**Product**
A micro steering servo for 1/18 scale radio-controlled cars, supplied with its arm, steering ball and link. Our consumer brand sells it as a spare; a contract maker builds it.

**Why**
Owners break steering servos in crashes. They want one that drops into the car with a screwdriver. Price decides the sale: this is a cheap product.

**Volume**
- 300,000 a year

**Performance**
- Stall torque 0.137 N m (1.4 kgf cm) at 4.8 V
- 60° in 0.1 s, unloaded, at 4.8 V
- 3.4 N (0.35 kg) at the link in continuous driving
- At least 80° of swing each way, for other uses
- Link moves at least 5.5 mm to each side within 30° of swing
- Free play at the link no more than 0.5 mm in total
- Survives a wheel jammed against a kerb

**Fit in the car**
- Sits on a 3 mm plate with a 24.5 x 12.5 mm opening, held by two 2 mm screws 28.5 mm apart along its length
- At most 18 mm below the plate's top face and 25 mm above it
- The car's steering lever carries a 4.8 mm ball, 11 mm above the plate's top face, on a level stud that points across the link
- Link 26 mm between ball centres, fitted and removed by hand
- No more than 14 g with lead and link

**Electrical**
- 4.8 to 6 V from the receiver
- Standard command: 1 to 2 ms pulse every 20 ms, centre at 1.5 ms
- Receiver has three 0.64 mm square pins at 2.54 mm pitch, up to 110 mm of lead away

**Environment**
- 0 to 55 °C, dust and dry grit; no immersion

The designer's answer:

**What the car asks of the output**

The link needs 5.5 mm to each side within 30°, so the ball's radius must be at least 5.5 / sin 30° = 11 mm. I take 12.7 mm, which gives 6.35 mm. Stall torque then puts 0.137 / 0.0127 = 10.8 N on the ball with the arm square to the link, and 12.5 N at 30°. The arm may also sit some degrees off square, so 14 N is the load case for arm, stud and link. Continuous driving at 3.4 N needs 0.043 N m.

**A ball that hangs beside the tower**

The lever's ball is 11 mm above the plate. The arm has to clear the top of the case, and its hub ends 17.7 mm above the plate. A ball standing on top of it would be about 21.7 mm up, and a 26 mm link would slope by 24°. I hang the ball under the arm instead, with its centre 11.2 mm above the plate. The link lies nearly level, and its pull acts only 0.1 mm above the top of the output bearing, so it hardly tips the shaft.

**Motor upright, sensor under the output**

A flat-sided brushed motor of 8 x 10 x 12 mm gives 0.9 mN m at stall and 26,000 rpm. A case that fills the opening has about 22.5 mm inside. Lying beside a 9 mm position sensor, motor and 2 mm pinion would need 12 + 2 + 9 = 23 mm, and a crown gear as well. Upright, the motor takes only 8 mm of length.

Below the plate the heights add up to 15.7 mm: 1.8 mm to the board's underside, 0.8 mm of board, 12 mm of motor and 1.1 mm of deck. The potentiometer sits under the same deck, on the output axis. Its steel shaft drives the wiper and also serves as an axle for the gears.

**A ratio between two limits**

Bridge and lead take 0.24 V at stall, which leaves 0.855 mN m. With 0.63 efficiency through four meshes, the torque needs at least 0.137 / (0.000855 x 0.63) = 254:1. The speed allows at most 260:1, before friction. Four stages of 9:47, 9:39, 9:31 and 7:23 give 256.1:1.

Three stages would need about 6.35:1 each. With a 7-tooth pinion of module 0.4, the last wheel would be 17.8 mm across and cover the mounting screw, 8.75 mm from the output axis. Four stages in a row would put motor and output 23.6 mm apart, more than the case has inside. So the gears stack on two axes 6 mm apart: first and third on a fixed 1 mm pin, second and output on the potentiometer's shaft.

Pinions are shifted outward and wheels inward. The largest wheel is then 10.05 mm across and clears the wall by 0.15 mm; unshifted it would have 0.02 mm.

**Teeth that carry a jammed wheel**

At stall the last mesh carries 0.137 / 0.0046 = 30 N. It gets the coarsest module, 0.4, and a face of 3.9 mm. The two slow stages have a 25° pressure angle for broad tooth roots. Second, third and output gears are nylon 66 with 50% glass, for their strength in a hot stall; the fast, lightly loaded first gear is acetal. Metal wheels would stand a hot stall better, but each needs its own cutting or sintering, and price comes first here. Only the motor pinion is metal: brass, turned from drawn pinion wire and pressed on the knurled shaft.

**Three case parts, seats in one deck**

A case split along its length would cut every bearing seat in two. I split it across instead. The middle part's deck holds the seats of motor, pin and potentiometer shaft, all formed by pins in one mould half, so the centre distances do not depend on how two halves meet. All three parts are ABS mouldings with walls of about 1 mm and draft along the pull. At 300,000 a year the moulds pay, and every case part opens without slides.

The top cover carries the tabs, which lie on its parting plane, and a plain bore for the output, 1.8 mm long. Tooth forces, with those of the link or the stop, load it with up to about 45 N, or 45 / (4.85 x 1.8) = 5.2 MPa. Four 1.2 x 18 mm screws from below clamp all three parts and bite 2.75 mm of full thread into the top cover.

**Stops, position and the jammed wheel**

The controller turns the output 90° each way. A lug on the output gear meets the ends of a track in the cover 5° later. The whole 190° stays within the potentiometer's 220°. At stall the lug presses with 33 N on 1.35 x 0.9 mm, or 27 MPa.

The board carries a small controller, an H-bridge for 1.8 A and a 3.3 V regulator, so that the position reading does not follow the sagging motor supply. On 6 V the controller holds stall torque to its 4.8 V value. After a second of stall it drops to a third of the torque, which makes about a ninth of the heat.

**Arm, stud and link**

The arm is glass-filled nylon on a 21-tooth spline, so it can be set in steps of 17°. The stud is nickel-plated steel, screwed into the arm with thread lock. The link is unfilled acetal, because its cups must stretch over the balls: a 4.65 mm mouth over a 4.8 mm ball is 3.2%. Acetal hardly swells, so each cup needs only 0.03 mm of play, where nylon would need 0.08 mm. The cores that form the cups are ground to size after the first shots. Both mouths open across the link, a quarter turn apart, so steering forces press on the cup walls and do not pull the balls out.

**Lead and soldering**

Motor tags and potentiometer legs go straight into the board, with no loose wires. The three-wire ribbon leaves at the lower seam, 10.3 mm below the plate's top face and so clear of the 3 mm plate. A rib in the bottom cover pinches it. It ends in a bought three-socket plug.

**Order of assembly and service**

The pin is pressed into the deck. The potentiometer goes in from below, and two lugs are hot-staked over its back, so pressing on the output gear or the arm cannot push it out. The motor with its pinion is glued in, and the board is soldered and tested. The gears drop on from above, the output gear last. Then come the covers, the screws, the arm with its stud, and the arm's screw. The link is packed loose.

To reach the gears, take off the arm and the four case screws. The arm covers one mounting screw near centre, so it is fitted after mounting or steered aside.

**Check against the brief**

The model does not yet have four changes called for below: the output gear's teeth and journal are still uncorrected, the seats in the link's cups have no close tolerance, the motor is still the 26,000 rpm one, and the potentiometer's shaft is not specified as cold-drawn.

- Stall torque: 0.855 x 256.1 x 0.63 = 138 mN m. The margin is under 1% and the efficiency is assumed; to be tested.
- Speed: 26,000 / 256.1 = 101.5 rpm, or 60° in 0.099 s. The margin is under 2% before friction, and four greased meshes will probably take more, so I expect a miss. A lower ratio cannot mend it, as torque needs 254:1. Before release the motor must be changed for one with more speed and no less stall torque, and the servo is then to be tested.
- Continuous force: the 0.045 N m rating gives 3.5 N. Motor heat at 55 °C is to be tested.
- Swing 90° each way: met. Link travel 6.35 mm, or 6.0 mm with the arm half a spline step off square: met.
- Free play: missed once tolerances are counted. I estimate 1.8°, or 0.4 mm, at the arm's ball at nominal sizes, and the two acetal cups add 0.03 mm each, which makes 0.46 mm; nylon cups with 0.08 mm each would make 0.56 mm. If tolerances open the last mesh by 0.13 mm, that adds about 0.33 mm and makes 0.79 mm. Before release the seats in the cups must be held to 0.03 mm each way, about as closely as their mouths: a tighter cup would bind on its ball, and a looser one adds play. At that limit the two cups add 0.06 mm more, which makes 0.85 mm. The output gear's mould must also be corrected after the first shots, to fuller teeth and journal, until the play measured at the link stays within 0.5 mm and the gears still run freely.
- Jammed wheel: to be tested. I estimate 70 to 80 MPa at the last pinion's roots, and the output gear's teeth are stressed about as highly. Nylon 6 with 30% glass breaks near 80 MPa at 55 °C and would have almost no margin in a hot stall until the controller backs off. Nylon 66 with 50% glass holds an estimated 130 MPa at 55 °C when damp, or 1.6 times that stress; the grade bought must hold at least 120 MPa. A hard crash can still strip a tooth. The gears are to be tested in a hot stall and a crash. The 1.2 mm shaft sees an estimated 230 MPa; annealed 303 stainless yields at about 240 MPa, so the shaft must be ordered cold-drawn.
- Plate, opening and screws: a case of 23.2 x 12.2 mm and holes 28.5 mm apart; met.
- Height: 15.7 mm below and 21.8 mm above the plate's top face; met.
- Lever ball: 0.2 mm off level over 26 mm; met.
- Link by hand: an estimated 25 to 50 N on and off, as acetal is about as stiff as dry nylon; to be tested. Damp nylon might hold with as little as 5 N.
- Mass: 12 g, estimated; met if weighing confirms it.
- Supply, command and plug: provided for; the firmware is to be tested. The lead is at least 124 mm long; met.
- Dust: stepped seams and grease, but no seal at the output. Grit life is to be tested.
- Cold: not shown. Grease stiffens towards 0 °C, so its grade must be chosen for that, and torque and speed measured there too.
- Price: not costed; to be quoted, with the faster motor, the stronger gears and the acetal link, before the moulds are ordered.

design.py (build123d, millimetres) builds the pieces and their assembly, and ends with product, the parts list, where each made piece names the folder of its shop programs. Its other words: bodies: what moves as one, the first standing still; joins: how the copies of a body hold; joints: a tree, each at 0 in the pose drawn; couples: gears, screws, belts and cables; cables: drawn only; order: each copy with the way it comes from, and how far; show: about six seconds of the product at work; set: formed after fitting; beside: lies by the product; part_of: the larger machine; yearly: how many are made in a year; spec: the ratings, loads, sizes and flows of such a product; drives: what moves each axis; tools: tool points with their payload; tolerances: datums, sizes and fits that matter, by piece. Part 1 of 2:

FILE: design.py
"""Micro steering servo of the 9 g class, three-wire, with its horn, ball stud and steering link."""

import math

from build123d import *


# Case. Heights are above the base.
CASE_L, CASE_W, CORNER_R = 23.2, 12.2, 0.5
WALL, FLOOR = 1, 1
DRAFT, FULL_DRAFT = 0.6, 1
LOWER_SEAM, UPPER_SEAM, SHOULDER = 5.4, 15.7, 22.5
ROOM_L, ROOM_W = CASE_L - 2 * WALL, CASE_W - 2 * WALL
BASE_EDGE_R = 0.3
LEAD_IN, FINE_LEAD_IN = 0.3, 0.2  # at the mouths of seats; the fine one where a bearing is short
LIP_T, LIP_H, LIP_PLAY, LIP_END = 0.45, 0.45, 0.05, 3.2
SHOULDER_CHAMFER = (1.05, 0.65)
RIM_W, RIM_EDGE_R, RECESS_DEPTH = 0.45, 0.15, 0.2
DIMPLE_X, DIMPLE_D, DIMPLE_DEPTH, PIP_D = 7.6, 1.6, 0.15, 0.6

# Mounting tabs: the 9 g servo bay, two 2 mm screws 28.5 apart
TAB_SPAN, TAB_T, TAB_EDGE_R = 33, 2.2, 0.2
MOUNT_PITCH, MOUNT_D, MOUNT_SLOT = 28.5, 2.1, 1

# Tower and lobe
TOWER_D, TOWER_TOP, TOWER_EDGE_R = 12, 26.8, 0.25
LOBE_D, LOBE_DISC_D, LOBE_DISC_H = 6.2, 2.5, 0.15
TOWER_ROOM_D, LOBE_ROOM_D = 10.2, 4.2
GEAR_CEILING, TOWER_CEILING, LUG_CEILING = 21.3, 24.8, 25.8
WHEEL_ROOM_D = 10.4

# Case screws
SCREW_D, SCREW_L, SCREW_THREAD_L, SCREW_PITCH, SCREW_POINT = 1.2, 18, 4.5, 0.4, 0.4
SCREW_HEAD_D, SCREW_HEAD_H = 2.1, 0.75
SCREW_INSET, SCREW_SEAT = 1.4, 0.85
SCREW_GRID = (CASE_L - 2 * SCREW_INSET, CASE_W - 2 * SCREW_INSET, 2, 2)
SCREW_HOLE_D, SCREW_WAIST, PILOT_D, PILOT_DEPTH = 1.32, 13.5, 0.95, 3.8
COLUMN_R, PILOT_BOSS_R = 1.75, 1.5
RELIEF_R = (2.6, 1.5)
LEDGE_R, LEDGE_TOP = 2.75, 1.6

# Gear train, 256.1 : 1, greased. Each stage: module, pinion teeth, wheel teeth, pressure angle, and the shift of the pinion out and the wheel in.
# The two slow stages have 25 degrees for their broad roots. Nylon pieces have their sizes as conditioned.
STAGES = [(0.2, 9, 47, 20, 0.5), (0.25, 9, 39, 20, 0.5), (0.3, 9, 31, 25, 0.35), (0.4, 7, 23, 25, 0.3)]
PINION_ADDENDUM, PINION_DEDENDUM, WHEEL_ADDENDUM, WHEEL_DEDENDUM = 0.9, 1.27, 1.1, 1.12  # in modules
THINNING = 0.02  # of each tooth, for backlash
CENTRES = [module * (pinion + wheel) / 2 for module, pinion, wheel, *_ in STAGES]
RATIOS = [wheel / pinion for _, pinion, wheel, *_ in STAGES]
OUTPUT_X = -(CASE_L - CASE_W) / 2
PIN_X = OUTPUT_X + CENTRES[-1]
MOTOR_X = PIN_X + CENTRES[0]
THRUST_WALL, THRUST_H, RUNNING_PLAY = 0.4, 0.2, 0.02
# Compound gears: height of the thrust face, width of the wheel, length of the pinion. Each stack floats 0.15, and the wheels stand 0.3 to 0.4 apart.
FIRST_GEAR, SECOND_GEAR, THIRD_GEAR = (15.75, 0.9, 1.5), (17, 1, 2.4), (18.4, 1.8, 4.35)
MOTOR_PINION_Z, MOTOR_PINION_L = 15.6, 2
PIN_D, PIN_L, PIN_Z, PIN_END_PLAY = 1, 13.8, 12.4, 0.1
PIN_SEAT_D, PIN_PRESS = 1.08, 0.04

# Output gear
OUTPUT_Z, OUTPUT_WIDTH = 20.7, 3.9
OUTPUT_HUB_D, OUTPUT_RIM_D, OUTPUT_POCKET = 3.3, 5.7, 2.3
COLLAR_D, COLLAR_TOP = 6.2, 24.7
JOURNAL_D, JOURNAL_PLAY = 4.85, 0.04
SPLINE_D, SPLINE_ROOT_D, SPLINE_TEETH = 4.8, 4.35, 21  # 21-tooth micro servo spline
SPLINE_Z, SPLINE_TOP, SPLINE_PRESS = 27.7, 30.3, 0.02
TRAVEL, OVERTRAVEL = 90, 5
LUG_INNER_R, LUG_R, LUG_ANGLE, LUG_TOP, LUG_PLAY = 3.45, 4.8, 36, 25.7, 0.12

# Deck of the middle case; its top is level with the upper seam
DECK_T, POCKET_DEPTH, SLEEVE_WALL = 1.1, 3.5, 1.05
DECK_UNDER = UPPER_SEAM - DECK_T
POCKET_Z = DECK_UNDER - POCKET_DEPTH
SPIGOT_T, SPIGOT_H, SPIGOT_GAP = 0.8, 0.5, 6
SHAFT_BOSS_D, SHAFT_BOSS_TOP, FIRST_GEAR_ROOM_D = 4, 16.95, 9.9
CORING_D, CORING_X, CORING_Y = 2, 0.4, 3.8
POCKET_PLAY, MOTOR_SEAT_GRIP = 0.1, 0.02
STAKE_W, STAKE_H, STAKE_LAP = 3, 0.7, 0.6  # the two lugs that are staked over the potentiometer

# Motor, flat can 8 x 10 x 12
MOTOR_D, MOTOR_FLATS, MOTOR_L, CAN_WALL, END_CAP_L = 10, 8, 12, 0.4, 1.5
MOTOR_BOSS_D, MOTOR_BOSS_H, REAR_BOSS_D, REAR_BOSS_H = 4, 0.7, 3, 0.9
MOTOR_SHAFT_D, ARMATURE_D, ARMATURE_Z, ARMATURE_L, AIR_GAP = 0.8, 6.3, -7.5, 6, 0.2
COMMUTATOR_D, COMMUTATOR_Z, COMMUTATOR_L, MAGNET_W = 1.6, -10.3, 1.8, 5.6
KNURL_D, KNURL_L = 0.86, 1.5
TAG_W, TAG_T, TAG_L, TAG_Y = 0.7, 0.2, 1.4, 3.2

# Potentiometer, 5 kilohm
POT_D, POT_H, POT_WALL, POT_FLOOR, POT_NIB = 9, POCKET_DEPTH, 0.6, 1.5, (0.4, 1.1)
POT_SHAFT_D, POT_SHAFT_TOP, POT_FLAT, POT_FLAT_Z = 1.2, 23.7, 0.95, 21.8
FLAT_RELIEF, CRUSH_RIB_R, CRUSH = 0.2, 0.15, 0.08
WIPER_D, WIPER_T, WIPER_HUB_D, WIPER_HUB_H = 5.5, 0.8, 2.6, 0.3
POT_HEAD_D, POT_HEAD_H, POT_END_PLAY = 2, 0.4, 0.05
LEG_W, LEG_T, LEG_PITCH, LEG_ROOT_R, LEG_END = 0.6, 0.3, 1.9, 2.8, 1.3
LEG_X = OUTPUT_X + LEG_ROOT_R

# Control board
BOARD_L, BOARD_W, BOARD_T, BOARD_NOTCH_R = 20, 9.5, 0.8, 2.05
BOARD_Z = DECK_UNDER - MOTOR_L - BOARD_T
BOARD_BOSS_HOLE_D, TAG_HOLE_D, LEG_HOLE_D, WIRE_HOLE_D = 3.3, 0.95, 0.95, 0.7
WIRE_HOLE_X, WIRE_HOLE_PITCH = -8.6, 1.8

# Horn. Heights are above its underside, lengths from the output axis.
HORN_Z, HORN_R = 27.8, 12.7
HORN_ANGLE = 180 + 360 / SPLINE_TEETH
HUB_D, HUB_FOOT_D, HORN_H, HORN_CHAMFER = 8.2, 8, 5.6, 1
ARM_UNDER = 3.1
BELLY = [(2.5, 1.7), (7, 2.3), (7.8, 2.6), (8.3, ARM_UNDER)]
BELLY_POCKET = (5.6, 2.4, 4.2)  # place, diameter, top
BOSS_D, BOSS_SHOULDER, BOSS_COLLAR_D, BOSS_COLLAR_Z, BOSS_TOP = 5.2, 8.7, 4.4, 9.1, 9.7
BOSS_BORE_D, BOSS_BORE_DEPTH, BOSS_BLEND = 2.7, 1.1, 1
RIB_T, RIB_START, RIB_TOP = 1, 5.5, 7.6
PAD_X, PAD_D, PAD_H = 4, 2.4, 0.15
HORN_RECESS_D, HORN_WEB, HORN_HOLE_D = 5.2, 1, 2.2
HORN_SCREW_D, HORN_SCREW_L, HORN_SCREW_HEAD, HORN_SCREW_POINT = 2, 6, (3.8, 1.65), 1.6
HORN_PILOT_D, HORN_PILOT_DEPTH = 1.6, 5.6

# Ball stud: the 4.8 mm RC ball, M2.5
BALL_D, BALL_DROP, BALL_FLAT = 4.8, 4, 2
STUD_COLLAR_D, STUD_COLLAR_T, STUD_CONE_H, NECK_D = 4.8, 0.3, 1.1, 3.2
STUD_THREAD_D, STUD_PITCH, STUD_THREAD_L, STUD_POINT = 2.5, 0.45, 5.8, 0.35
STUD_SOCKET_AF, STUD_SOCKET_DEPTH = 1.5, 1.8

# Steering link, for 4.8 mm balls
LINK_CENTRES, SHANK_D, SHANK_END_D = 26, 3.5, 3.2
DOME_R, BAND_R, CUP_RIM, CUP_RIM_R = 3, 3.25, 1.65, 0.4
BANDS_FROM = (0.5, 1.05)  # the cup at the gate has a broad band, the other a narrow flange
MOUTH_D, MOUTH_LAND, LEAD_IN_D = 4.65, 0.15, 5.4  # a bead all round, which goes on and off with 25 to 50 N
SOCKET_D = BALL_D + 0.03  # close, as acetal hardly swells; its core is ground to size after the first shots
BEAD_AT = math.sqrt(SOCKET_D**2 - MOUTH_D**2) / 2
BLEND_L, BLEND_D = 1.8, 4.1
MARK_D, MARKS = 2.2, [(-2.5, 1.35), (7.8, 1.25)]  # place along the shank, height of the floor
PANEL_START, PANEL_DEPTH, PANEL_EDGE = 3.6, 0.06, 0.3
GATE_STUB = (0.4, 1.2, CUP_RIM - CUP_RIM_R - BANDS_FROM[0])
LINK_AT, LINK_HEADING, LINK_ROLL = (-18, -17.9), -31.5, 25

# Plug: JR servo pattern, three sockets at 2.54 for 0.64 square pins
PLUG_L, PLUG_W, PLUG_H, PLUG_PITCH = 14, 7.9, 2.7, 2.54
NOSE_L, NOSE_W, NOSE_H = 8.6, 7.5, 2.55
CAVITY, NOSE_WALL, PIN_MOUTH, PIN_LEAD_IN = 1.8, 0.7, 0.8, 1.4
WINDOW_FROM, WINDOW_TO, TONGUE_ROOT, TONGUE_W = 3.5, 5.7, 8.4, 1.3
CONTACT_BOX, CONTACT_BOX_L, CONTACT_L, CONTACT_BARREL_D = (1.7, 1.5), 4.8, 11, 1.3
PLUG_AT, PLUG_HEADING, PLUG_TILT = (13.8, -7.8), -13, 6

# Lead: a ribbon of three wires. Each station: middle, direction, roll of the ribbon from flat.
WIRE_D, NOTCH_PLAY = 0.9, 0.1
PINCH_W, PINCH_H = 0.6, 0.2
LEAD_Z = LOWER_SEAM - WIRE_D / 2
LEAD_LOOP = [
    ((-11.2, 0, LEAD_Z), (-1, 0, 0), 0),
    ((-15.5, 0, 4.7), (-1, 0, 0.08), 28),
    ((-19.5, 0.5, 5.8), (-1, 0.25, 0.25), 58),
    ((-25.2, 3, 6.6), (-1, 0.65, 0.05), 75),
    ((-33.4, 12, 4.8), (-0.35, 1, -0.3), 90),
    ((-27.5, 21, 2.8), (1, 0.25, 0), 105),
    ((-17.5, 22.5, 3.1), (1, 0.12, 0.05), 115),
    ((0, 25, 8), (1, 0.1, 0.3), 130),
    ((15.5, 25, 9.7), (1, -0.15, -0.15), 145),
    ((21.5, 23, 8.3), (1, -0.7, -0.2), 130),
    ((25.2, 15.5, 8.4), (0, -1, 0.12), 105),
    ((22.8, 9, 9), (-0.55, -1, -0.1), 72),
    ((19.6, 4, 7.3), (-0.7, -1, -0.4), 55),
    ((15.6, -2.4, 4.6), (-0.45, -1, -0.65), 15),
]

ON_BASE = (Align.CENTER, Align.CENTER, Align.MIN)
UNDER_TOP = (Align.CENTER, Align.CENTER, Align.MAX)


def level(z):
    return Plane.XY.offset(z)


def polar(radius, degrees):
    return radius * math.cos(math.radians(degrees)), radius * math.sin(math.radians(degrees))


def lean(height, degrees):
    return height * math.tan(math.radians(degrees))


def drafted(outline, z, height, angle=DRAFT):
    """Prisms that start at level z and narrow by the draft; a negative height runs down."""
    prisms = []
    for face in outline.faces():
        with BuildPart() as prism:
            extrude(level(z) * face, amount=height, dir=(0, 0, 1))
            draft(prism.faces().filter_by(Plane.XY, reverse=True), level(z) if height > 0 else -level(z), angle)
        prisms.append(prism.part)
    return prisms


def lead_in(d, size=LEAD_IN):
    """The chamfer at the lower mouth of a bore."""
    with BuildPart() as mouth:
        Cone(d / 2 + size, d / 2 - 0.05, size + 0.05, align=ON_BASE)
    return mouth.part


def corner_columns(radius):
    """The four screw columns in plan, each run out into its corner."""
    with BuildSketch() as columns:
        with GridLocations(SCREW_GRID[0] + 2 * radius, SCREW_GRID[1] + 2 * radius, 2, 2):
            RectangleRounded(4 * radius, 4 * radius, radius)
    return columns.sketch


def case_outline(length):
    with BuildSketch() as outline:
        RectangleRounded(length, CASE_W, CORNER_R)
    return outline.sketch


def case_room(column_r, play=0):
    """The inside of the case in plan, between walls and columns."""
    with BuildSketch() as room:
        Rectangle(ROOM_L - 2 * play, ROOM_W - 2 * play)
        add(corner_columns(column_r + play), mode=Mode.SUBTRACT)
    return room.sketch


def seam_lip(play=0):
    """The dust lip of the lower seam in plan; it stops short of the corners and the lead."""
    with BuildSketch() as lip:
        Rectangle(ROOM_L + 2 * (LIP_T + play), CASE_W - 2 * (LIP_END - play))
        Rectangle(CASE_L - 2 * (LIP_END - play), ROOM_W + 2 * (LIP_T + play))
        Rectangle(ROOM_L - 4 * play, ROOM_W - 4 * play, mode=Mode.SUBTRACT)
        with Locations((-CASE_L / 2, 0)):
            Rectangle(4 * WALL, 3 * WIRE_D + NOTCH_PLAY + 2 * (LIP_PLAY - play), mode=Mode.SUBTRACT)
    return lip.sketch


def flat_can(grow=0):
    """The motor's outline: a circle with two flats."""
    with BuildSketch() as can:
        Circle(MOTOR_D / 2 + grow)
        Rectangle(MOTOR_FLATS + 2 * grow, 2 * MOTOR_D, mode=Mode.INTERSECT)
    return can.sketch


def keyed_round(grow=0):
    """The potentiometer's outline: a circle with a nib."""
    with BuildSketch() as outline:
        Circle(POT_D / 2 + grow)
        with Locations((-POT_D / 2, 0)):
            Rectangle(2 * (POT_NIB[0] + grow), POT_NIB[1] + 2 * grow)
    return outline.sketch


def tower_outline(tower_d, lobe_d):
    with BuildSketch() as outline:
        with Locations((OUTPUT_X, 0)):
            Circle(tower_d / 2)
        with Locations((PIN_X, 0)):
            Circle(lobe_d / 2)
        fillet([v for v in outline.vertices() if abs(v.Y) > 1], 0.4)
    return outline.sketch


def sector(radius, angle):
    """A sector about -x."""
    with BuildSketch() as wedge:
        with BuildLine():
            arc = CenterArc((0, 0), radius, 180 - angle / 2, angle)
            Polyline(arc @ 1, (0, 0), arc @ 0)
        make_face()
    return wedge.sketch


def track(inner_r, outer_r, angle):
    """A part of a ring, about -x."""
    with BuildSketch() as part_ring:
        add(sector(outer_r, angle))
        Circle(inner_r, mode=Mode.SUBTRACT)
    return part_ring.sketch


def involute_gear(module, teeth, pressure_angle, shift, addendum, dedendum, first_tooth):
    """Outline of a spur gear with fully rounded roots, its first tooth at that angle."""
    pressure = math.radians(pressure_angle)
    pitch_r = module * teeth / 2
    base_r = pitch_r * math.cos(pressure)
    tip_r, root_r = pitch_r + module * (addendum + shift), pitch_r - module * (dedendum - shift)
    thickness = module * (math.pi / 2 + 2 * shift * math.tan(pressure)) - THINNING
    at_base = thickness / (2 * pitch_r) + math.tan(pressure) - pressure
    gap = math.pi / teeth - at_base
    # The root's arc is tangent to the involute; where it lies deeper, the flank runs on radially to meet it.
    root_under = lambda roll: base_r * ((1 - math.sin(gap + roll)) / math.cos(gap + roll) + roll)
    first_roll = min((k / 1000 for k in range(500)), key=lambda roll: abs(root_under(roll) - root_r))
    last_roll = math.sqrt((tip_r / base_r) ** 2 - 1)
    rolls = [math.sqrt(first_roll**2 + (last_roll**2 - first_roll**2) * k / 6) for k in range(7)]
    flank = [(base_r * math.hypot(1, roll), math.degrees(at_base - roll + math.atan(roll))) for roll in rolls]
    foot_r, foot_angle = flank[0]
    radial_r = root_r * math.cos(gap) / (1 - math.sin(gap))
    radial = radial_r < base_r - module / 20
    step = 360 / teeth
    with BuildSketch() as gear:
        with BuildLine():
            for k in range(teeth):
                middle = first_tooth + k * step
                rising = [polar(r, middle - a) for r, a in flank]
                falling = [polar(r, middle + a) for r, a in flank]
                foot, next_foot = (polar(radial_r if radial else foot_r, middle + a) for a in (foot_angle, step - foot_angle))
                Spline(rising)
                ThreePointArc(rising[-1], polar(tip_r, middle), falling[-1])
                Spline(falling)
                ThreePointArc(foot, polar(root_r, middle + step / 2), next_foot)
                if radial:
                    Line(falling[0], foot)
                    Line(next_foot, polar(base_r, middle + step - foot_angle))
        make_face()
    return gear.sketch


def pinion_outline(stage):
    """A tooth points along +x."""
    module, teeth, _, pressure_angle, shift = STAGES[stage]
    return involute_gear(module, teeth, pressure_angle, shift, PINION_ADDENDUM, PINION_DEDENDUM, 0)


def wheel_outline(stage):
    """A gap points along +x."""
    module, _, teeth, pressure_angle, shift = STAGES[stage]
    return involute_gear(module, teeth, pressure_angle, -shift, WHEEL_ADDENDUM, WHEEL_DEDENDUM, 180 / teeth)


def spline_outline(first_tooth, press=0):
    step = 360 / SPLINE_TEETH
    tip_r, root_r = (SPLINE_D - press) / 2, (SPLINE_ROOT_D - press) / 2
    corners = [(root_r, -0.4), (tip_r, -0.1), (tip_r, 0.1), (root_r, 0.4)]
    with BuildSketch() as serration:
        Polygon(*[polar(r, first_tooth + (k + share) * step) for k in range(SPLINE_TEETH) for r, share in corners], align=None)
    return serration.sketch


def flatted_shaft():
    with BuildSketch() as section:
        Circle(POT_SHAFT_D / 2)
        with Locations((POT_FLAT - POT_SHAFT_D / 2, 0)):
            Rectangle(POT_SHAFT_D, POT_SHAFT_D, align=(Align.MIN, Align.CENTER), mode=Mode.SUBTRACT)
    return section.sketch


def make_bottom_cover():
    """A tray with the board's ledges, the notch for the lead and a lip that enters the middle case."""
    with BuildPart() as cover:
        add(drafted(case_outline(CASE_L), LOWER_SEAM, -LOWER_SEAM))
        fillet(cover.edges().group_by(Axis.Z)[0], BASE_EDGE_R)
        add(drafted(case_room(COLUMN_R), LOWER_SEAM, FLOOR - LOWER_SEAM, FULL_DRAFT), mode=Mode.SUBTRACT)
        # Room for the motor's end, and ledges under the board's corners
        with Locations((MOTOR_X, 0)):
            add(drafted(flat_can(POCKET_PLAY), LOWER_SEAM, BOARD_Z - LOWER_SEAM), mode=Mode.SUBTRACT)
        with BuildSketch(level(FLOOR)):
            with GridLocations(*SCREW_GRID):
                Circle(LEDGE_R)
            Rectangle(CASE_L - WALL, CASE_W - WALL, mode=Mode.INTERSECT)
        extrude(amount=LEDGE_TOP - FLOOR, taper=FULL_DRAFT)
        extrude(level(LOWER_SEAM) * seam_lip(), amount=LIP_H)
        # Reliefs for the screw heads
        with GridLocations(*SCREW_GRID):
            Cone(*RELIEF_R, SCREW_SEAT, align=ON_BASE, mode=Mode.SUBTRACT)
            Cone(SCREW_HOLE_D / 2, SCREW_HOLE_D / 2 + lean(LOWER_SEAM, DRAFT), LOWER_SEAM, align=ON_BASE, mode=Mode.SUBTRACT)
        with GridLocations(CASE_L, CASE_W, 2, 2):
            Box(2 * SCREW_INSET, 2 * SCREW_INSET, SCREW_SEAT, align=ON_BASE, mode=Mode.SUBTRACT)
        # Notch for the lead, and the rib that pinches it against the middle case
        with Locations((-CASE_L / 2, 0, LOWER_SEAM - WIRE_D)):
            Box(4 * WALL, 3 * WIRE_D + NOTCH_PLAY, WIRE_D, align=ON_BASE, mode=Mode.SUBTRACT)
        with BuildSketch(Plane.XZ.shift_origin(((WALL - CASE_L) / 2, 0, LOWER_SEAM - WIRE_D))):
            Trapezoid(PINCH_W, PINCH_H, 50, align=(Align.CENTER, Align.MIN))
        extrude(amount=(3 * WIRE_D + NOTCH_PLAY) / 2, both=True)
    return cover.part


def stake_lugs(inner_r):
    """The two lugs beside the potentiometer in plan, from the side walls in to that radius."""
    with BuildSketch() as lugs:
        with Locations((OUTPUT_X, 0)):
            Rectangle(STAKE_W, ROOM_W)
            Circle(inner_r, mode=Mode.SUBTRACT)
    return lugs.sketch


def make_middle_case(staked=True):
    """A sleeve under the gear deck, with pockets for motor and potentiometer. Its origin is on the lower seam."""
    top, under, pocket, waist = (z - LOWER_SEAM for z in (UPPER_SEAM, DECK_UNDER, POCKET_Z, SCREW_WAIST))
    pot_play, motor_play = (POCKET_PLAY / 2 + lean(depth, DRAFT) for depth in (under - pocket, under))
    motor_seat_d = MOTOR_BOSS_D - MOTOR_SEAT_GRIP
    with BuildPart() as case:
        add(drafted(case_outline(CASE_L), 0, top))
        # Spigot of the top cover, open beside the first gear
        add(drafted(case_room(PILOT_BOSS_R, LIP_PLAY), top, SPIGOT_H, FULL_DRAFT))
        chamfer(case.edges().group_by(Axis.Z)[-1], LEAD_IN / 2)
        with BuildSketch(level(top)):
            add(case_room(PILOT_BOSS_R, LIP_PLAY + SPIGOT_T))
            with Locations((PIN_X, 0)):
                Rectangle(SPIGOT_GAP, CASE_W)
        extrude(amount=SPIGOT_H, mode=Mode.SUBTRACT)
        # Boss under the second gear, cut back for the first
        with BuildSketch(level(top)):
            with Locations((OUTPUT_X, 0)):
                Circle(SHAFT_BOSS_D / 2)
            with Locations((PIN_X, 0)):
                Circle(FIRST_GEAR_ROOM_D / 2, mode=Mode.SUBTRACT)
        extrude(amount=SHAFT_BOSS_TOP - UPPER_SEAM, taper=FULL_DRAFT)
        add(drafted(case_room(COLUMN_R, SLEEVE_WALL - WALL), 0, pocket), mode=Mode.SUBTRACT)
        extrude(seam_lip(LIP_PLAY), amount=LIP_H + 2 * LIP_PLAY, mode=Mode.SUBTRACT)
        # Motor pocket, with lead-ins for the can's flats
        with Locations((MOTOR_X, 0)):
            add(drafted(flat_can(motor_play), 0, under), mode=Mode.SUBTRACT)
        with BuildSketch(Plane.XZ.shift_origin((MOTOR_X, 0, pocket))):
            Trapezoid(MOTOR_FLATS + POCKET_PLAY + 2 * LEAD_IN, LEAD_IN, 45, align=(Align.CENTER, Align.MIN))
        extrude(amount=ROOM_W / 2 - COLUMN_R - 0.5, both=True, mode=Mode.SUBTRACT)
        # Potentiometer pocket with its keyway and their lead-ins
        with Locations((OUTPUT_X, 0)):
            add(drafted(keyed_round(pot_play), pocket, under - pocket), mode=Mode.SUBTRACT)
        with Locations((OUTPUT_X, 0, pocket)):
            add(lead_in(POT_D + POCKET_PLAY), mode=Mode.SUBTRACT)
        with BuildSketch(Plane.YZ.shift_origin((0, 0, pocket)).offset(OUTPUT_X)):
            Trapezoid(POT_NIB[1] + POCKET_PLAY + 2 * LEAD_IN, LEAD_IN, 45, align=(Align.CENTER, Align.MIN))
        extrude(amount=-(POT_D / 2 + POT_NIB[0] + POCKET_PLAY / 2), mode=Mode.SUBTRACT)
        # Two ribs guide the potentiometer in, and are then hot-staked over its back; they take the output's thrust
        ribs, heads = stake_lugs(POT_D / 2 + pot_play), stake_lugs(POT_D / 2 - STAKE_LAP)
        extrude(level(pocket) * ribs, amount=LEAD_IN, dir=(0, 0, 1))
        if staked:
            extrude(level(pocket) * heads, amount=STAKE_H, dir=(0, 0, -1))
        else:
            rib_h = STAKE_H * heads.area / ribs.area
            extrude(level(pocket) * ribs, amount=rib_h, dir=(0, 0, -1))
            with Locations((OUTPUT_X, 0, pocket - rib_h)):
                add(lead_in(POT_D + 2 * pot_play, FINE_LEAD_IN), mode=Mode.SUBTRACT)
        # Coring between the pockets
        with BuildSketch(level(pocket)):
            with Locations((CORING_X, CORING_Y), (CORING_X, -CORING_Y)):
                Circle(CORING_D / 2)
        extrude(amount=under - pocket, taper=FULL_DRAFT, mode=Mode.SUBTRACT)
        # The gear pin's seat grips by three flats, which crush into the room between them and so don't split the deck
        with BuildSketch(level(top)):
            with Locations((PIN_X, 0)):
                Circle(PIN_SEAT_D / 2)
                RegularPolygon((PIN_D - PIN_PRESS) / 2, 3, major_radius=False, mode=Mode.INTERSECT)
        extrude(amount=PIN_Z - UPPER_SEAM, mode=Mode.SUBTRACT)
        with Locations(Location((PIN_X, 0, top), (180, 0, 0))):
            add(lead_in(PIN_D - PIN_PRESS, FINE_LEAD_IN), mode=Mode.SUBTRACT)
        # Seats of the motor and the potentiometer's shaft
        with Locations((MOTOR_X, 0, top)):
            Hole(motor_seat_d / 2, top - under)
        with Locations((OUTPUT_X, 0, SHAFT_BOSS_TOP - LOWER_SEAM)):
            Hole((POT_SHAFT_D + RUNNING_PLAY) / 2, SHAFT_BOSS_TOP - DECK_UNDER)
        with Locations((MOTOR_X, 0, under)):
            add(lead_in(motor_seat_d, FINE_LEAD_IN), mode=Mode.SUBTRACT)
        with Locations((OUTPUT_X, 0, under)):
            add(lead_in(POT_SHAFT_D + RUNNING_PLAY), mode=Mode.SUBTRACT)
        # Screw holes, tapered up to a waist
        with Locations((0, 0, waist)), GridLocations(*SCREW_GRID):
            Cone(SCREW_HOLE_D / 2 + lean(waist, DRAFT), SCREW_HOLE_D / 2, waist, align=UNDER_TOP, mode=Mode.SUBTRACT)
            Cylinder(SCREW_HOLE_D / 2, top - waist, align=ON_BASE, mode=Mode.SUBTRACT)
    return case.part


def make_top_cover():
    """The gear housing with tabs, tower and lobe. Its origin is on the upper seam."""
    shoulder, top, ceiling, tower_ceiling, lug_ceiling = (z - UPPER_SEAM for z in (SHOULDER, TOWER_TOP, GEAR_CEILING, TOWER_CEILING, LUG_CEILING))
    recess = shoulder - RECESS_DEPTH
    chamfer_l, chamfer_h = SHOULDER_CHAMFER
    with BuildPart() as cover:
        add(drafted(case_outline(TAB_SPAN), 0, TAB_T))
        fillet(cover.edges().group_by(Axis.Z)[-1], TAB_EDGE_R)
        add(drafted(case_outline(CASE_L), 0, shoulder))
        with BuildSketch(Plane.XZ):
            Polygon((CASE_L / 2 - chamfer_l, shoulder), (CASE_L / 2, shoulder - chamfer_h), (CASE_L / 2, shoulder), align=None)
        extrude(amount=CASE_W, both=True, mode=Mode.SUBTRACT)
        fillet(cover.edges().group_by(Axis.Z)[-1], RIM_EDGE_R)
        # Label recess, and the dimple with its pip
        with BuildSketch(level(shoulder)):
            with Locations((-chamfer_l / 2, 0)):
                RectangleRounded(CASE_L - chamfer_l - 2 * RIM_W, CASE_W - 2 * RIM_W, CORNER_R / 2)
        extrude(amount=-RECESS_DEPTH, taper=10, mode=Mode.SUBTRACT)
        with Locations((DIMPLE_X, 0, recess)):
            Cone(DIMPLE_D / 2 - DIMPLE_DEPTH, DIMPLE_D / 2, DIMPLE_DEPTH, align=UNDER_TOP, mode=Mode.SUBTRACT)
            Cone(PIP_D / 2, PIP_D / 2 - DIMPLE_DEPTH / 2, DIMPLE_DEPTH, align=UNDER_TOP)
        # Tower and lobe
        add(drafted(tower_outline(TOWER_D, LOBE_D), recess, top - recess))
        fillet(cover.edges().group_by(Axis.Z)[-1], TOWER_EDGE_R)
        with Locations((PIN_X, 0, top)):
            Cylinder(LOBE_DISC_D / 2, LOBE_DISC_H, align=ON_BASE)
        # Mounting holes, slotted to the ends
        with BuildSketch(level(TAB_T)):
            with GridLocations(MOUNT_PITCH, 0, 2, 1):
                Circle(MOUNT_D / 2)
            with GridLocations(TAB_SPAN, 0, 2, 1):
                Rectangle(TAB_SPAN - MOUNT_PITCH, MOUNT_SLOT)
        extrude(amount=-TAB_T, mode=Mode.SUBTRACT)
        # Room for the gears
        add(drafted(case_room(PILOT_BOSS_R), 0, ceiling), mode=Mode.SUBTRACT)
        with Locations((PIN_X, 0), (OUTPUT_X, 0)):
            Cone(WHEEL_ROOM_D / 2, WHEEL_ROOM_D / 2 - lean(ceiling, DRAFT), ceiling, align=ON_BASE, mode=Mode.SUBTRACT)
        add(drafted(tower_outline(TOWER_ROOM_D, LOBE_ROOM_D), ceiling, tower_ceiling - ceiling), mode=Mode.SUBTRACT)
        # Track of the stop lug round the output's bearing; its ends are the stops
        with BuildSketch(level(tower_ceiling)):
            with Locations((OUTPUT_X, 0)):
                add(track(LUG_INNER_R - LUG_PLAY, LUG_R + LUG_PLAY, 2 * (TRAVEL + OVERTRAVEL) + LUG_ANGLE))
        extrude(amount=lug_ceiling - tower_ceiling, mode=Mode.SUBTRACT)
        # The output's bearing runs through the whole top of the tower
        with Locations((OUTPUT_X, 0, top)):
            Hole((JOURNAL_D + JOURNAL_PLAY) / 2, top - tower_ceiling)
        with Locations((OUTPUT_X, 0, tower_ceiling)):
            add(lead_in(JOURNAL_D + JOURNAL_PLAY, FINE_LEAD_IN), mode=Mode.SUBTRACT)
        # Upper seat of the gear pin
        with Locations((PIN_X, 0, tower_ceiling)):
            add(lead_in(PIN_D, FINE_LEAD_IN), mode=Mode.SUBTRACT)
            Cylinder(PIN_D / 2, PIN_Z + PIN_L + PIN_END_PLAY - TOWER_CEILING, align=ON_BASE, mode=Mode.SUBTRACT)
        with GridLocations(*SCREW_GRID):
            Cylinder(PILOT_D / 2, PILOT_DEPTH, align=ON_BASE, mode=Mode.SUBTRACT)
    return cover.part


def make_motor_pinion():
    with BuildPart() as pinion:
        extrude(pinion_outline(0), amount=MOTOR_PINION_L)
        Hole(MOTOR_SHAFT_D / 2)
        add(lead_in(MOTOR_SHAFT_D, FINE_LEAD_IN), mode=Mode.SUBTRACT)
    return pinion.part


def compound_gear(stage, sizes, shaft_d):
    """The wheel of one stage under the pinion of the next, on a thrust collar."""
    _, width, length = sizes
    with BuildPart() as gear:
        Cylinder(shaft_d / 2 + THRUST_WALL, THRUST_H, align=ON_BASE)
        extrude(level(THRUST_H) * wheel_outline(stage), amount=width)
        extrude(level(THRUST_H + width) * pinion_outline(stage + 1), amount=length)
        Hole((shaft_d + RUNNING_PLAY) / 2)
        add(lead_in(shaft_d + RUNNING_PLAY, FINE_LEAD_IN), mode=Mode.SUBTRACT)
    return gear.part


def make_first_gear():
    return compound_gear(0, FIRST_GEAR, PIN_D)


def make_second_gear():
    return compound_gear(1, SECOND_GEAR, POT_SHAFT_D)


def make_third_gear():
    return compound_gear(2, THIRD_GEAR, PIN_D)


def make_output_gear():
    """The last wheel with stop lug, journal and spline, keyed to the potentiometer's shaft."""
    flat, seat_end, collar, lug, spline, top = (z - OUTPUT_Z for z in (POT_FLAT_Z + FLAT_RELIEF, POT_SHAFT_TOP, COLLAR_TOP, LUG_TOP, SPLINE_Z, SPLINE_TOP))
    with BuildPart() as gear:
        extrude(wheel_outline(3), amount=OUTPUT_WIDTH)
        Cone(OUTPUT_RIM_D / 2, OUTPUT_RIM_D / 2 - lean(OUTPUT_POCKET, FULL_DRAFT), OUTPUT_POCKET, align=ON_BASE, mode=Mode.SUBTRACT)
        Cone(OUTPUT_HUB_D / 2, OUTPUT_HUB_D / 2 + lean(OUTPUT_POCKET, FULL_DRAFT), OUTPUT_POCKET, align=ON_BASE)
        extrude(level(OUTPUT_WIDTH) * track(LUG_INNER_R, LUG_R, LUG_ANGLE), amount=lug - OUTPUT_WIDTH, dir=(0, 0, 1))
        with Locations((0, 0, OUTPUT_WIDTH)):
            Cylinder(COLLAR_D / 2, collar - OUTPUT_WIDTH, align=ON_BASE)
        with Locations((0, 0, collar)):
            Cylinder(JOURNAL_D / 2, spline - collar, align=ON_BASE)
        extrude(level(spline) * spline_outline(HORN_ANGLE), amount=top - spline)
        # Lead-in for the horn
        with BuildSketch(Plane.XZ):
            Polygon((SPLINE_D / 2 - 0.3, top), (SPLINE_D / 2 + 0.1, top - 0.4), (SPLINE_D / 2 + 0.1, top), align=None)
        revolve(axis=Axis.Z, mode=Mode.SUBTRACT)
        with Locations((0, 0, top)):
            CounterSinkHole(HORN_PILOT_D / 2, HORN_PILOT_D / 2 + LEAD_IN, HORN_PILOT_DEPTH, 90)
        # Blind seat of the shaft, whose whole end bears on the floor. Two crush ribs hold flat against flat without play
        Cylinder(POT_SHAFT_D / 2, flat, align=ON_BASE, mode=Mode.SUBTRACT)
        with BuildSketch(level(flat)):
            add(flatted_shaft())
            with PolarLocations(POT_SHAFT_D / 2 + CRUSH_RIB_R - CRUSH, 2, start_angle=120, angular_range=240):
                Circle(CRUSH_RIB_R, mode=Mode.SUBTRACT)
        extrude(amount=seat_end - flat, mode=Mode.SUBTRACT)
        add(lead_in(POT_SHAFT_D, FINE_LEAD_IN), mode=Mode.SUBTRACT)
    return gear.part


def arm_outline(inset=0):
    """The horn in plan: the hub, and two tangents that run into the tip boss."""
    hub_r, tip_r = HUB_D / 2 - inset, BOSS_D / 2 - 0.1 - inset
    slant = math.degrees(math.asin((hub_r - tip_r) / HORN_R))
    x, y = polar(tip_r, 90 - slant)
    with BuildSketch() as outline:
        with BuildLine():
            arc = CenterArc((0, 0), hub_r, 90 - slant, 180 + 2 * slant)
            Polyline(arc @ 1, (HORN_R + x, -y), (HORN_R + x, y), arc @ 0)
        make_face()
    return outline.sketch


def make_horn():
    """One arm along +x, with a splined hub and a ribbed boss for the ball stud."""
    socket = SPLINE_TOP - HORN_Z
    side_top = HORN_H - HORN_CHAMFER
    inset = lean(side_top - ARM_UNDER, FULL_DRAFT)
    boss_r = BOSS_D / 2
    with BuildPart() as horn:
        add(drafted(arm_outline(), ARM_UNDER, BELLY[0][1] - ARM_UNDER, FULL_DRAFT))
        with BuildSketch(Plane.XZ):
            Polygon((BELLY[0][0], 0), (2 * HORN_R, 0), (2 * HORN_R, ARM_UNDER), *BELLY[::-1], align=None)
        extrude(amount=HUB_D, both=True, mode=Mode.SUBTRACT)
        add(drafted(arm_outline(), ARM_UNDER, side_top - ARM_UNDER, FULL_DRAFT))
        add(drafted(arm_outline(inset), side_top, HORN_CHAMFER + BOSS_BLEND, 45))
        # The flat top sweeps up into the boss
        with BuildSketch(Plane.XZ.shift_origin((HORN_R, 0, 0))):
            with BuildLine():
                blend = RadiusArc((boss_r + BOSS_BLEND, HORN_H), (boss_r - 0.15, HORN_H + BOSS_BLEND), 1.2 * BOSS_BLEND)
                Polyline(blend @ 1, (boss_r - 0.15, BOSS_TOP), (2 * HORN_R, BOSS_TOP), (2 * HORN_R, HORN_H), blend @ 0)
            make_face()
        revolve(axis=Axis((HORN_R, 0, 0), (0, 0, 1)), mode=Mode.SUBTRACT)
        Cone(HUB_FOOT_D / 2 - lean(ARM_UNDER, FULL_DRAFT), HUB_FOOT_D / 2, ARM_UNDER, align=ON_BASE)
        # Tip boss with its collar
        with BuildSketch(Plane.XZ.shift_origin((HORN_R, 0, 0))):
            Polygon((0, ARM_UNDER), (boss_r, ARM_UNDER), (boss_r - lean(BOSS_SHOULDER - ARM_UNDER, DRAFT), BOSS_SHOULDER),
                    (BOSS_COLLAR_D / 2, BOSS_COLLAR_Z), (BOSS_COLLAR_D / 2 - 0.05, BOSS_TOP), (0, BOSS_TOP), align=None)
        revolve(axis=Axis((HORN_R, 0, 0), (0, 0, 1)))
        with BuildSketch(Plane.XZ):
            Polygon((RIB_START, HORN_H), (HORN_R - boss_r + 0.3, HORN_H), (HORN_R - boss_r + 0.3, RIB_TOP), (HORN_R - boss_r - 0.3, RIB_TOP), align=None)
        extrude(amount=RIB_T / 2, both=True)
        with Locations((PAD_X, 0, HORN_H)):
            Cylinder(PAD_D / 2, PAD_H, align=ON_BASE)
        # Coring under the arm
        with Locations((BELLY_POCKET[0], 0, BELLY[0][1])):
            Cone(BELLY_POCKET[1] / 2, BELLY_POCKET[1] / 2 - 0.1, BELLY_POCKET[2] - BELLY[0][1], align=ON_BASE, mode=Mode.SUBTRACT)
        # Spline socket with its lead-in, and the screw's recess
        extrude(spline_outline(0, SPLINE_PRESS), amount=socket, mode=Mode.SUBTRACT)
        Cone(SPLINE_D / 2 + 0.15, SPLINE_ROOT_D / 2 - 0.05, 0.4, align=ON_BASE, mode=Mode.SUBTRACT)
        with Locations((0, 0, socket + HORN_WEB)):
            Cone(HORN_RECESS_D / 2 - 0.05, HORN_RECESS_D / 2, HORN_H + PAD_H - socket - HORN_WEB, align=ON_BASE, mode=Mode.SUBTRACT)
        Hole(HORN_HOLE_D / 2)
        with Locations((HORN_R, 0, BOSS_TOP)):
            CounterBoreHole(STUD_THREAD_D / 2, BOSS_BORE_D / 2, BOSS_BORE_DEPTH)
    return horn.part


def make_ball_stud():
    """Thread up, ball down; the origin is on the collar's seat."""
    ball_r, neck_r, thread_r = BALL_D / 2, NECK_D / 2, STUD_THREAD_D / 2
    neck_end = -BALL_DROP + math.sqrt(ball_r**2 - neck_r**2)
    end = -BALL_DROP - BALL_FLAT
    with BuildPart() as stud:
        with BuildSketch(Plane.XZ):
            with BuildLine():
                ball = ThreePointArc((neck_r, neck_end), (ball_r, -BALL_DROP), (math.sqrt(ball_r**2 - BALL_FLAT**2), end))
                Polyline(ball @ 1, (0, end), (0, STUD_THREAD_L), (thread_r - STUD_POINT, STUD_THREAD_L), (thread_r, STUD_THREAD_L - STUD_POINT), (thread_r, 0),
                         (STUD_COLLAR_D / 2, 0), (STUD_COLLAR_D / 2, -STUD_COLLAR_T), (neck_r, -STUD_CONE_H), ball @ 0)
            make_face()
        revolve(axis=Axis.Z)
        with BuildSketch(level(end)):
            RegularPolygon(STUD_SOCKET_AF / 2, 6, major_radius=False)
        extrude(amount=STUD_SOCKET_DEPTH, mode=Mode.SUBTRACT)
    return stud.part


def cup_profile(plane, band_from):
    """Half section of a link cup: a dome, and a band round the mouth. It widens all the way to the rim's rounding."""
    foot_r = BAND_R - lean(CUP_RIM - band_from, 3)
    with BuildSketch(plane) as profile:
        with BuildLine():
            dome = CenterArc((0, 0), DOME_R, -90, 90)
            Polyline(dome @ 1, (DOME_R + lean(band_from, 3), band_from), (foot_r, band_from), (BAND_R, CUP_RIM), (0, CUP_RIM), dome @ 0)
        make_face()
        fillet(profile.vertices().group_by(Axis.Y)[-1].sort_by(Axis.X)[-1], CUP_RIM_R)
    return profile.sketch


def socket_profile(plane):
    """Half section of the ball's seat, with its bead and lead-in."""
    with BuildSketch(plane) as profile:
        with BuildLine():
            seat = ThreePointArc((0, -SOCKET_D / 2), (SOCKET_D / 2, 0), (MOUTH_D / 2, BEAD_AT))
            Polyline(seat @ 1, (MOUTH_D / 2, BEAD_AT + MOUTH_LAND), (LEAD_IN_D / 2, CUP_RIM), (0, CUP_RIM), seat @ 0)
        make_face()
    return profile.sketch


def make_link():
    """A barrel-shaped shank along x that flares into two closed cups; the one at +x opens to +z, the other to +y."""
    half = LINK_CENTRES / 2
    cups = [Plane((half, 0, 0), (1, 0, 0), (0, -1, 0)), Plane((-half, 0, 0), (-1, 0, 0), (0, 0, -1))]
    reach = half - BALL_D / 2 + 0.4
    neck = reach - BLEND_L
    barrel = [(-neck, SHANK_END_D / 2), (0, SHANK_D / 2), (neck, SHANK_END_D / 2)]
    with BuildPart() as link:
        with BuildSketch():
            with BuildLine():
                flank = ThreePointArc(*barrel)
                ends = [TangentArc(flank @ k, (way * reach, BLEND_D / 2), tangent=flank % k * way) for k, way in ((0, -1), (1, 1))]
                Polyline(ends[1] @ 1, (reach, 0), (-reach, 0), ends[0] @ 1)
            make_face()
        revolve(axis=Axis.X)
        # The blends end level with the rims
        for cup in cups:
            with Locations(cup * Pos(0, CUP_RIM)):
                Box(2 * (half - neck), BLEND_D, BLEND_D, align=(Align.CENTER, Align.MIN, Align.CENTER), mode=Mode.SUBTRACT)
        # A shallow panel for the part number, and two ejector marks
        with BuildSketch():
            with BuildLine():
                floor = ThreePointArc(*[(x, r - PANEL_DEPTH) for x, r in barrel])
                Polyline(floor @ 1, (neck, SHANK_D), (-neck, SHANK_D), floor @ 0)
            make_face()
            split(bisect_by=Plane.YZ.offset(PANEL_START))
        add(revolve(axis=Axis.X, mode=Mode.PRIVATE).split(level(PANEL_EDGE)), mode=Mode.SUBTRACT)
        with Locations(*[(x, 0, z) for x, z in MARKS]):
            Cone(MARK_D / 2 - 0.1, MARK_D / 2, 0.6, align=ON_BASE, mode=Mode.SUBTRACT)
        with Locations((half + BAND_R + GATE_STUB[0], 0, BANDS_FROM[0])):
            Box(2 * GATE_STUB[0], *GATE_STUB[1:], align=(Align.MAX, Align.CENTER, Align.MIN))
        # Over the width of the blend, the broad band runs down to the shank's middle
        with BuildSketch():
            with Locations((half, 0)):
                Circle(BAND_R - lean(CUP_RIM - BANDS_FROM[0], 3))
                Rectangle(BAND_R, BLEND_D, align=(Align.MAX, Align.CENTER), mode=Mode.INTERSECT)
        extrude(amount=BANDS_FROM[0])
        for cup, band_from in zip(cups, BANDS_FROM):
            revolve(cup_profile(cup, band_from), axis=Axis(cup.origin, cup.y_dir))
            revolve(socket_profile(cup), axis=Axis(cup.origin, cup.y_dir), mode=Mode.SUBTRACT)
    return link.part


def make_control_board():
    with BuildPart() as board:
        with BuildSketch():
            Rectangle(BOARD_L, BOARD_W)
            add(corner_columns(BOARD_NOTCH_R), mode=Mode.SUBTRACT)
            with Locations((MOTOR_X, 0)):
                Circle(BOARD_BOSS_HOLE_D / 2, mode=Mode.SUBTRACT)
                with GridLocations(0, 2 * TAG_Y, 1, 2):
                    Circle(TAG_HOLE_D / 2, mode=Mode.SUBTRACT)
            with Locations((LEG_X, 0)), GridLocations(0, LEG_PITCH, 1, 3):
                Circle(LEG_HOLE_D / 2, mode=Mode.SUBTRACT)
            with Locations((WIRE_HOLE_X, 0)), GridLocations(0, WIRE_HOLE_PITCH, 1, 3):
                Circle(WIRE_HOLE_D / 2, mode=Mode.SUBTRACT)
        extrude(amount=BOARD_T)
    return board.part


def make_motor_can():
    """The origin of all motor parts is on the front face."""
    with BuildPart() as can:
        extrude(flat_can(), amount=END_CAP_L - MOTOR_L)
        fillet(can.edges().group_by(Axis.Z)[-1], CAN_WALL)
        extrude(level(-CAN_WALL) * flat_can(-CAN_WALL), amount=-MOTOR_L, mode=Mode.SUBTRACT)
        Cylinder(MOTOR_BOSS_D / 2, MOTOR_BOSS_H, align=ON_BASE)
        chamfer(can.edges().group_by(Axis.Z)[-1], 0.1)
        Hole((MOTOR_SHAFT_D + RUNNING_PLAY) / 2)
    return can.part


def make_motor_magnet():
    with BuildPart() as magnet:
        with BuildSketch(level(ARMATURE_Z - 0.5)):
            Circle(MOTOR_D / 2 - CAN_WALL)
            Circle(ARMATURE_D / 2 + AIR_GAP, mode=Mode.SUBTRACT)
            Rectangle(MAGNET_W, MOTOR_D, align=(Align.CENTER, Align.MIN), mode=Mode.INTERSECT)
        extrude(amount=ARMATURE_L + 1)
    return magnet.part


def make_motor_end_cap():
    with BuildPart() as cap:
        extrude(level(-MOTOR_L) * flat_can(), amount=END_CAP_L)
        with Locations((0, 0, -MOTOR_L)):
            Cylinder(REAR_BOSS_D / 2, REAR_BOSS_H, align=UNDER_TOP)
            with GridLocations(0, 2 * TAG_Y, 1, 2):
                Box(TAG_W, TAG_T, END_CAP_L, align=ON_BASE, mode=Mode.SUBTRACT)
        with Locations((0, 0, END_CAP_L - MOTOR_L)):
            Hole((MOTOR_SHAFT_D + RUNNING_PLAY) / 2, END_CAP_L + 0.3)
    return cap.part


def make_motor_terminal():
    """A solder tag, with the brush leaf that reaches in to the commutator."""
    with BuildPart() as terminal:
        with Locations((0, TAG_Y, -MOTOR_L - TAG_L)):
            Box(TAG_W, TAG_T, TAG_L + END_CAP_L + 1, align=ON_BASE)
        with Locations((0, TAG_Y, END_CAP_L - MOTOR_L + 1)):
            Box(TAG_W, TAG_Y - COMMUTATOR_D / 2 - 0.02, TAG_T, align=(Align.CENTER, Align.MAX, Align.MAX))
    return terminal.part


def make_motor_rotor():
    """Shaft with a straight knurl for the pinion, three wound poles and commutator."""
    tip = MOTOR_PINION_Z + MOTOR_PINION_L - DECK_UNDER
    with BuildPart() as rotor:
        with BuildSketch(level(ARMATURE_Z)):
            Circle(ARMATURE_D / 2)
            with PolarLocations(ARMATURE_D / 2, 3):
                SlotOverall(ARMATURE_D / 2, 0.9, mode=Mode.SUBTRACT)
        extrude(amount=ARMATURE_L)
        with Locations((0, 0, COMMUTATOR_Z)):
            Cylinder(COMMUTATOR_D / 2, COMMUTATOR_L, align=ON_BASE)
        with Locations((0, 0, -MOTOR_L - 0.25)):
            Cylinder(MOTOR_SHAFT_D / 2, MOTOR_L + 0.25 + tip, align=ON_BASE)
        # The knurl is plain, at its crests
        with Locations((0, 0, tip - LEAD_IN)):
            Cylinder(KNURL_D / 2, KNURL_L, align=UNDER_TOP)
        chamfer(rotor.edges().group_by(Axis.Z)[-1], 0.1)
    return rotor.part


def make_potentiometer_body():
    """The origin of all potentiometer parts is on the body's rim."""
    with BuildPart() as body:
        extrude(keyed_round(), amount=-POT_H)
        Hole(POT_D / 2 - POT_WALL, POT_H - POT_FLOOR)
        Hole((POT_SHAFT_D + RUNNING_PLAY) / 2)
    return body.part


def make_potentiometer_leg():
    """Straight, with a point that finds its hole in the board."""
    with BuildPart() as leg:
        with Locations((LEG_ROOT_R, 0, -POT_H)):
            Box(LEG_T, LEG_W, DECK_UNDER - POT_H - LEG_END, align=UNDER_TOP)
        chamfer(leg.edges().filter_by(Axis.X).group_by(Axis.Z)[0], LEG_W / 3)
    return leg.part


def make_potentiometer_shaft():
    """The shaft with its wiper carrier, peened under the body. The carrier's hub bears on the floor, so no thrust reaches the wiper."""
    flat_z, top = POT_FLAT_Z - DECK_UNDER, POT_SHAFT_TOP - DECK_UNDER
    floor, head = POT_FLOOR - POT_H, -POT_H - POT_END_PLAY
    with BuildPart() as shaft:
        with Locations((0, 0, head)):
            Cylinder(POT_HEAD_D / 2, POT_HEAD_H, align=UNDER_TOP)
            Cylinder(POT_SHAFT_D / 2, flat_z - head, align=ON_BASE)
        with Locations((0, 0, floor)):
            Cylinder(WIPER_HUB_D / 2, WIPER_HUB_H, align=ON_BASE)
        with Locations((0, 0, floor + WIPER_HUB_H)):
            Cylinder(WIPER_D / 2, WIPER_T, align=ON_BASE)
        extrude(level(flat_z) * flatted_shaft(), amount=top - flat_z)
        chamfer(shaft.edges().group_by(Axis.Z)[-1], 0.1)
    return shaft.part


def make_gear_pin():
    with BuildPart() as pin:
        Cylinder(PIN_D / 2, PIN_L, align=ON_BASE)
        chamfer(pin.edges().filter_by(GeomType.CIRCLE), 0.1)
    return pin.part


def pan_head_screw(d, length, point, head_d, head_h):
    """A screw for plastics with a cross recess."""
    with BuildPart() as screw:
        Cylinder(head_d / 2, head_h, align=ON_BASE)
        fillet(screw.edges().group_by(Axis.Z)[-1], head_h / 2)
        Cylinder(d / 2, length - point, align=UNDER_TOP)
        with Locations((0, 0, -length)):
            Cone((d - point) / 2, d / 2, point, align=ON_BASE)
        with BuildSketch(level(head_h)):
            Rectangle(0.55 * head_d, 0.14 * head_d)
            Rectangle(0.14 * head_d, 0.55 * head_d)
        extrude(amount=-0.6 * head_h, mode=Mode.SUBTRACT)
    return screw.part


def make_case_screw():
    return pan_head_screw(SCREW_D, SCREW_L, SCREW_POINT, SCREW_HEAD_D, SCREW_HEAD_H)


def make_horn_screw():
    return pan_head_screw(HORN_SCREW_D, HORN_SCREW_L, HORN_SCREW_POINT, *HORN_SCREW_HEAD)

def make_plug_housing():
    """The nose points to -y; the origin is on the lower rear edge."""
    axis_z = PLUG_H / 2
    nose = Plane.XZ.offset(PLUG_L).shift_origin((0, -PLUG_L, axis_z))
    with BuildPart() as plug:
        Box(PLUG_W, PLUG_L - NOSE_L, PLUG_H, align=(Align.CENTER, Align.MAX, Align.MIN))
        with BuildSketch(nose):
            with Locations((0, (PLUG_H - NOSE_H) / 2)):
                Rectangle(NOSE_W, NOSE_H)
            chamfer(vertices().group_by(Axis.Y)[0], 0.35)
        extrude(amount=-NOSE_L)
        with Locations((0, 0, axis_z)), GridLocations(PLUG_PITCH, 0, 3, 1):
            Box(CAVITY, PLUG_L - NOSE_WALL, CAVITY, align=(Align.CENTER, Align.MAX, Align.CENTER), mode=Mode.SUBTRACT)
        with BuildSketch(nose):
            with GridLocations(PLUG_PITCH, 0, 3, 1):
                Rectangle(PIN_LEAD_IN, PIN_LEAD_IN)
        extrude(amount=-NOSE_WALL, taper=math.degrees(math.atan((PIN_LEAD_IN - PIN_MOUTH) / 2 / NOSE_WALL)), mode=Mode.SUBTRACT)
        # Latch windows, and the tongues that catch behind the contacts
        with Locations((0, WINDOW_FROM - PLUG_L, axis_z)), GridLocations(PLUG_PITCH, 0, 3, 1):
            Box(CAVITY, TONGUE_ROOT - WINDOW_FROM, PLUG_H, align=(Align.CENTER, Align.MIN, Align.MIN), mode=Mode.SUBTRACT)
        with BuildSketch(*[Plane.YZ.offset(k * PLUG_PITCH) for k in (-1, 0, 1)]):
            Polygon((TONGUE_ROOT - PLUG_L, PLUG_H), (WINDOW_TO - PLUG_L, PLUG_H - 0.15), (WINDOW_TO - PLUG_L, axis_z + CONTACT_BARREL_D / 2 + 0.02),
                    (TONGUE_ROOT - PLUG_L, axis_z + CAVITY / 2), align=None)
        extrude(amount=TONGUE_W / 2, both=True)
    return plug.part


def make_socket_contact():
    """A box socket with a crimp barrel, in the plug's coordinates."""
    front = Plane.XZ.offset(PLUG_L - NOSE_WALL).shift_origin((0, NOSE_WALL - PLUG_L, PLUG_H / 2))
    with BuildPart() as contact:
        with BuildSketch(front):
            Rectangle(*CONTACT_BOX)
        extrude(amount=-CONTACT_BOX_L)
        with BuildSketch(front):
            Circle(CONTACT_BARREL_D / 2)
        extrude(amount=-CONTACT_L)
        with BuildSketch(front):
            Rectangle(0.64, 0.64)
        extrude(amount=-CONTACT_BOX_L, mode=Mode.SUBTRACT)
        with BuildSketch(front.offset(-CONTACT_L)):
            Circle(WIRE_D / 2)
        extrude(amount=2.5, mode=Mode.SUBTRACT)
    return contact.part


MOTOR_PLACE = Location((MOTOR_X, 0, DECK_UNDER))
POT_PLACE = Location((OUTPUT_X, 0, DECK_UNDER))
HORN_PLACE = Location((OUTPUT_X, 0, HORN_Z), (0, 0, HORN_ANGLE))
STUD_PLACE = HORN_PLACE * Location((HORN_R, 0, ARM_UNDER))
LINK_PLACE = Location((*LINK_AT, DOME_R), (0, 0, LINK_HEADING)) * Rot(LINK_ROLL, 0, 0)
PLUG_PLACE = Location((*PLUG_AT, 0), (0, 0, PLUG_HEADING)) * Rot(-PLUG_TILT, 0, 0)


def wire(side, colour):
    """One wire of the lead from its hole in the board to its contact; side is 1 for brown, 0 for red, -1 for orange."""
    through = [["case", [WIRE_HOLE_X, side * WIRE_HOLE_PITCH, BOARD_Z + BOARD_T], [-0.3, -0.5 * side, 1]]]
    for middle, direction, roll in LEAD_LOOP:
        way = Vector(direction).normalized()
        flat = way.cross(Vector(0, 0, 1)).normalized()
        across = flat.rotate(Axis((0, 0, 0), way), -roll)
        through.append(["case", list(Vector(middle) + across * side * WIRE_D), list(way)])
    into_plug = list(Plane(PLUG_PLACE).y_dir * -1)
    for y in (0, NOSE_WALL + CONTACT_L - PLUG_L - 2):
        through.append(["case", list((PLUG_PLACE * Pos(-side * PLUG_PITCH, y, PLUG_H / 2)).position), into_plug])
    return {"d": WIRE_D, "finish": f"{colour} plastic", "through": through}


if __name__ == "__main__":
    case_screw, magnet, terminal = make_case_screw(), make_motor_magnet(), make_motor_terminal()
    leg, contact = make_potentiometer_leg(), make_socket_contact()
    assembly = Compound(children=[
        Location((0, 0, LOWER_SEAM)) * make_middle_case(),  # Middle case-1
        Location((0, 0, 0)) * make_bottom_cover(),  # Bottom cover-1
        Location((0, 0, UPPER_SEAM)) * make_top_cover(),  # Top cover-1
        *[place * Location((0, 0, SCREW_SEAT), (180, 0, 0)) * case_screw for place in GridLocations(*SCREW_GRID)],  # Case screw
        Location((0, 0, BOARD_Z)) * make_control_board(),  # Control board-1
        MOTOR_PLACE * make_motor_can(),  # Motor can-1
        MOTOR_PLACE * make_motor_end_cap(),  # Motor end cap-1
        *[MOTOR_PLACE * Rot(0, 0, turn) * magnet for turn in (0, 180)],  # Motor magnet
        *[MOTOR_PLACE * Rot(0, 0, turn) * terminal for turn in (0, 180)],  # Motor terminal
        MOTOR_PLACE * make_motor_rotor(),  # Motor rotor-1
        POT_PLACE * make_potentiometer_body(),  # Potentiometer body-1
        *[POT_PLACE * place * leg for place in GridLocations(0, LEG_PITCH, 1, 3)],  # Potentiometer leg
        POT_PLACE * make_potentiometer_shaft(),  # Potentiometer shaft-1
        Location((PIN_X, 0, PIN_Z)) * make_gear_pin(),  # Gear pin-1
        Location((MOTOR_X, 0, MOTOR_PINION_Z)) * make_motor_pinion(),  # Motor pinion-1
        Location((PIN_X, 0, FIRST_GEAR[0]), (0, 0, 180)) * make_first_gear(),  # First gear-1
        Location((OUTPUT_X, 0, SECOND_GEAR[0])) * make_second_gear(),  # Second gear-1
        Location((PIN_X, 0, THIRD_GEAR[0]), (0, 0, 180)) * make_third_gear(),  # Third gear-1
        Location((OUTPUT_X, 0, OUTPUT_Z)) * make_output_gear(),  # Output gear-1
        HORN_PLACE * make_horn(),  # Horn-1
        Location((OUTPUT_X, 0, SPLINE_TOP + HORN_WEB)) * make_horn_screw(),  # Horn screw-1
        STUD_PLACE * make_ball_stud(),  # Ball stud-1
        LINK_PLACE * make_link(),  # Link-1
        PLUG_PLACE * make_plug_housing(),  # Plug housing-1
        *[PLUG_PLACE * place * contact for place in GridLocations(PLUG_PITCH, 0, 3, 1)],  # Socket contact
    ])

MOTOR = "brushed DC motor, flat can 8 x 10 x 12, 4.8 V 0.7 A, 26000 rpm, 0.9 mN m at stall, knurled shaft 0.8"
POTENTIOMETER = "servo potentiometer 5k linear, 9 mm, 220 degrees, stainless shaft 1.2"
PLUG = "servo plug JR, 3 crimp sockets at 2.54, 3 A"
STALL_TORQUE = 0.137  # N m, 1.4 kgf cm at 4.8 V
CLOSE_BORE, CLOSE_SEAT, CLOSE_SHAFT = {"size": [0, 0.065]}, {"size": [-0.035, 0.03]}, {"size": [-0.065, 0]}
ON_CENTRE, IN_STACK = {"position": 0.05}, {"place": 0.04}
DECK, CEILING = UPPER_SEAM - LOWER_SEAM, TOWER_CEILING - UPPER_SEAM  # in the middle case, in the top cover
UP, DOWN = [0, 0, 1], [0, 0, -1]
CASE_SCREWS = [f"Case screw-{k}" for k in (1, 2, 3, 4)]
MOTOR_PARTS = ["Motor can-1", "Motor end cap-1", "Motor magnet-1", "Motor magnet-2", "Motor terminal-1", "Motor terminal-2", "Motor rotor-1"]
POT_LEGS = [f"Potentiometer leg-{k}" for k in (1, 2, 3)]
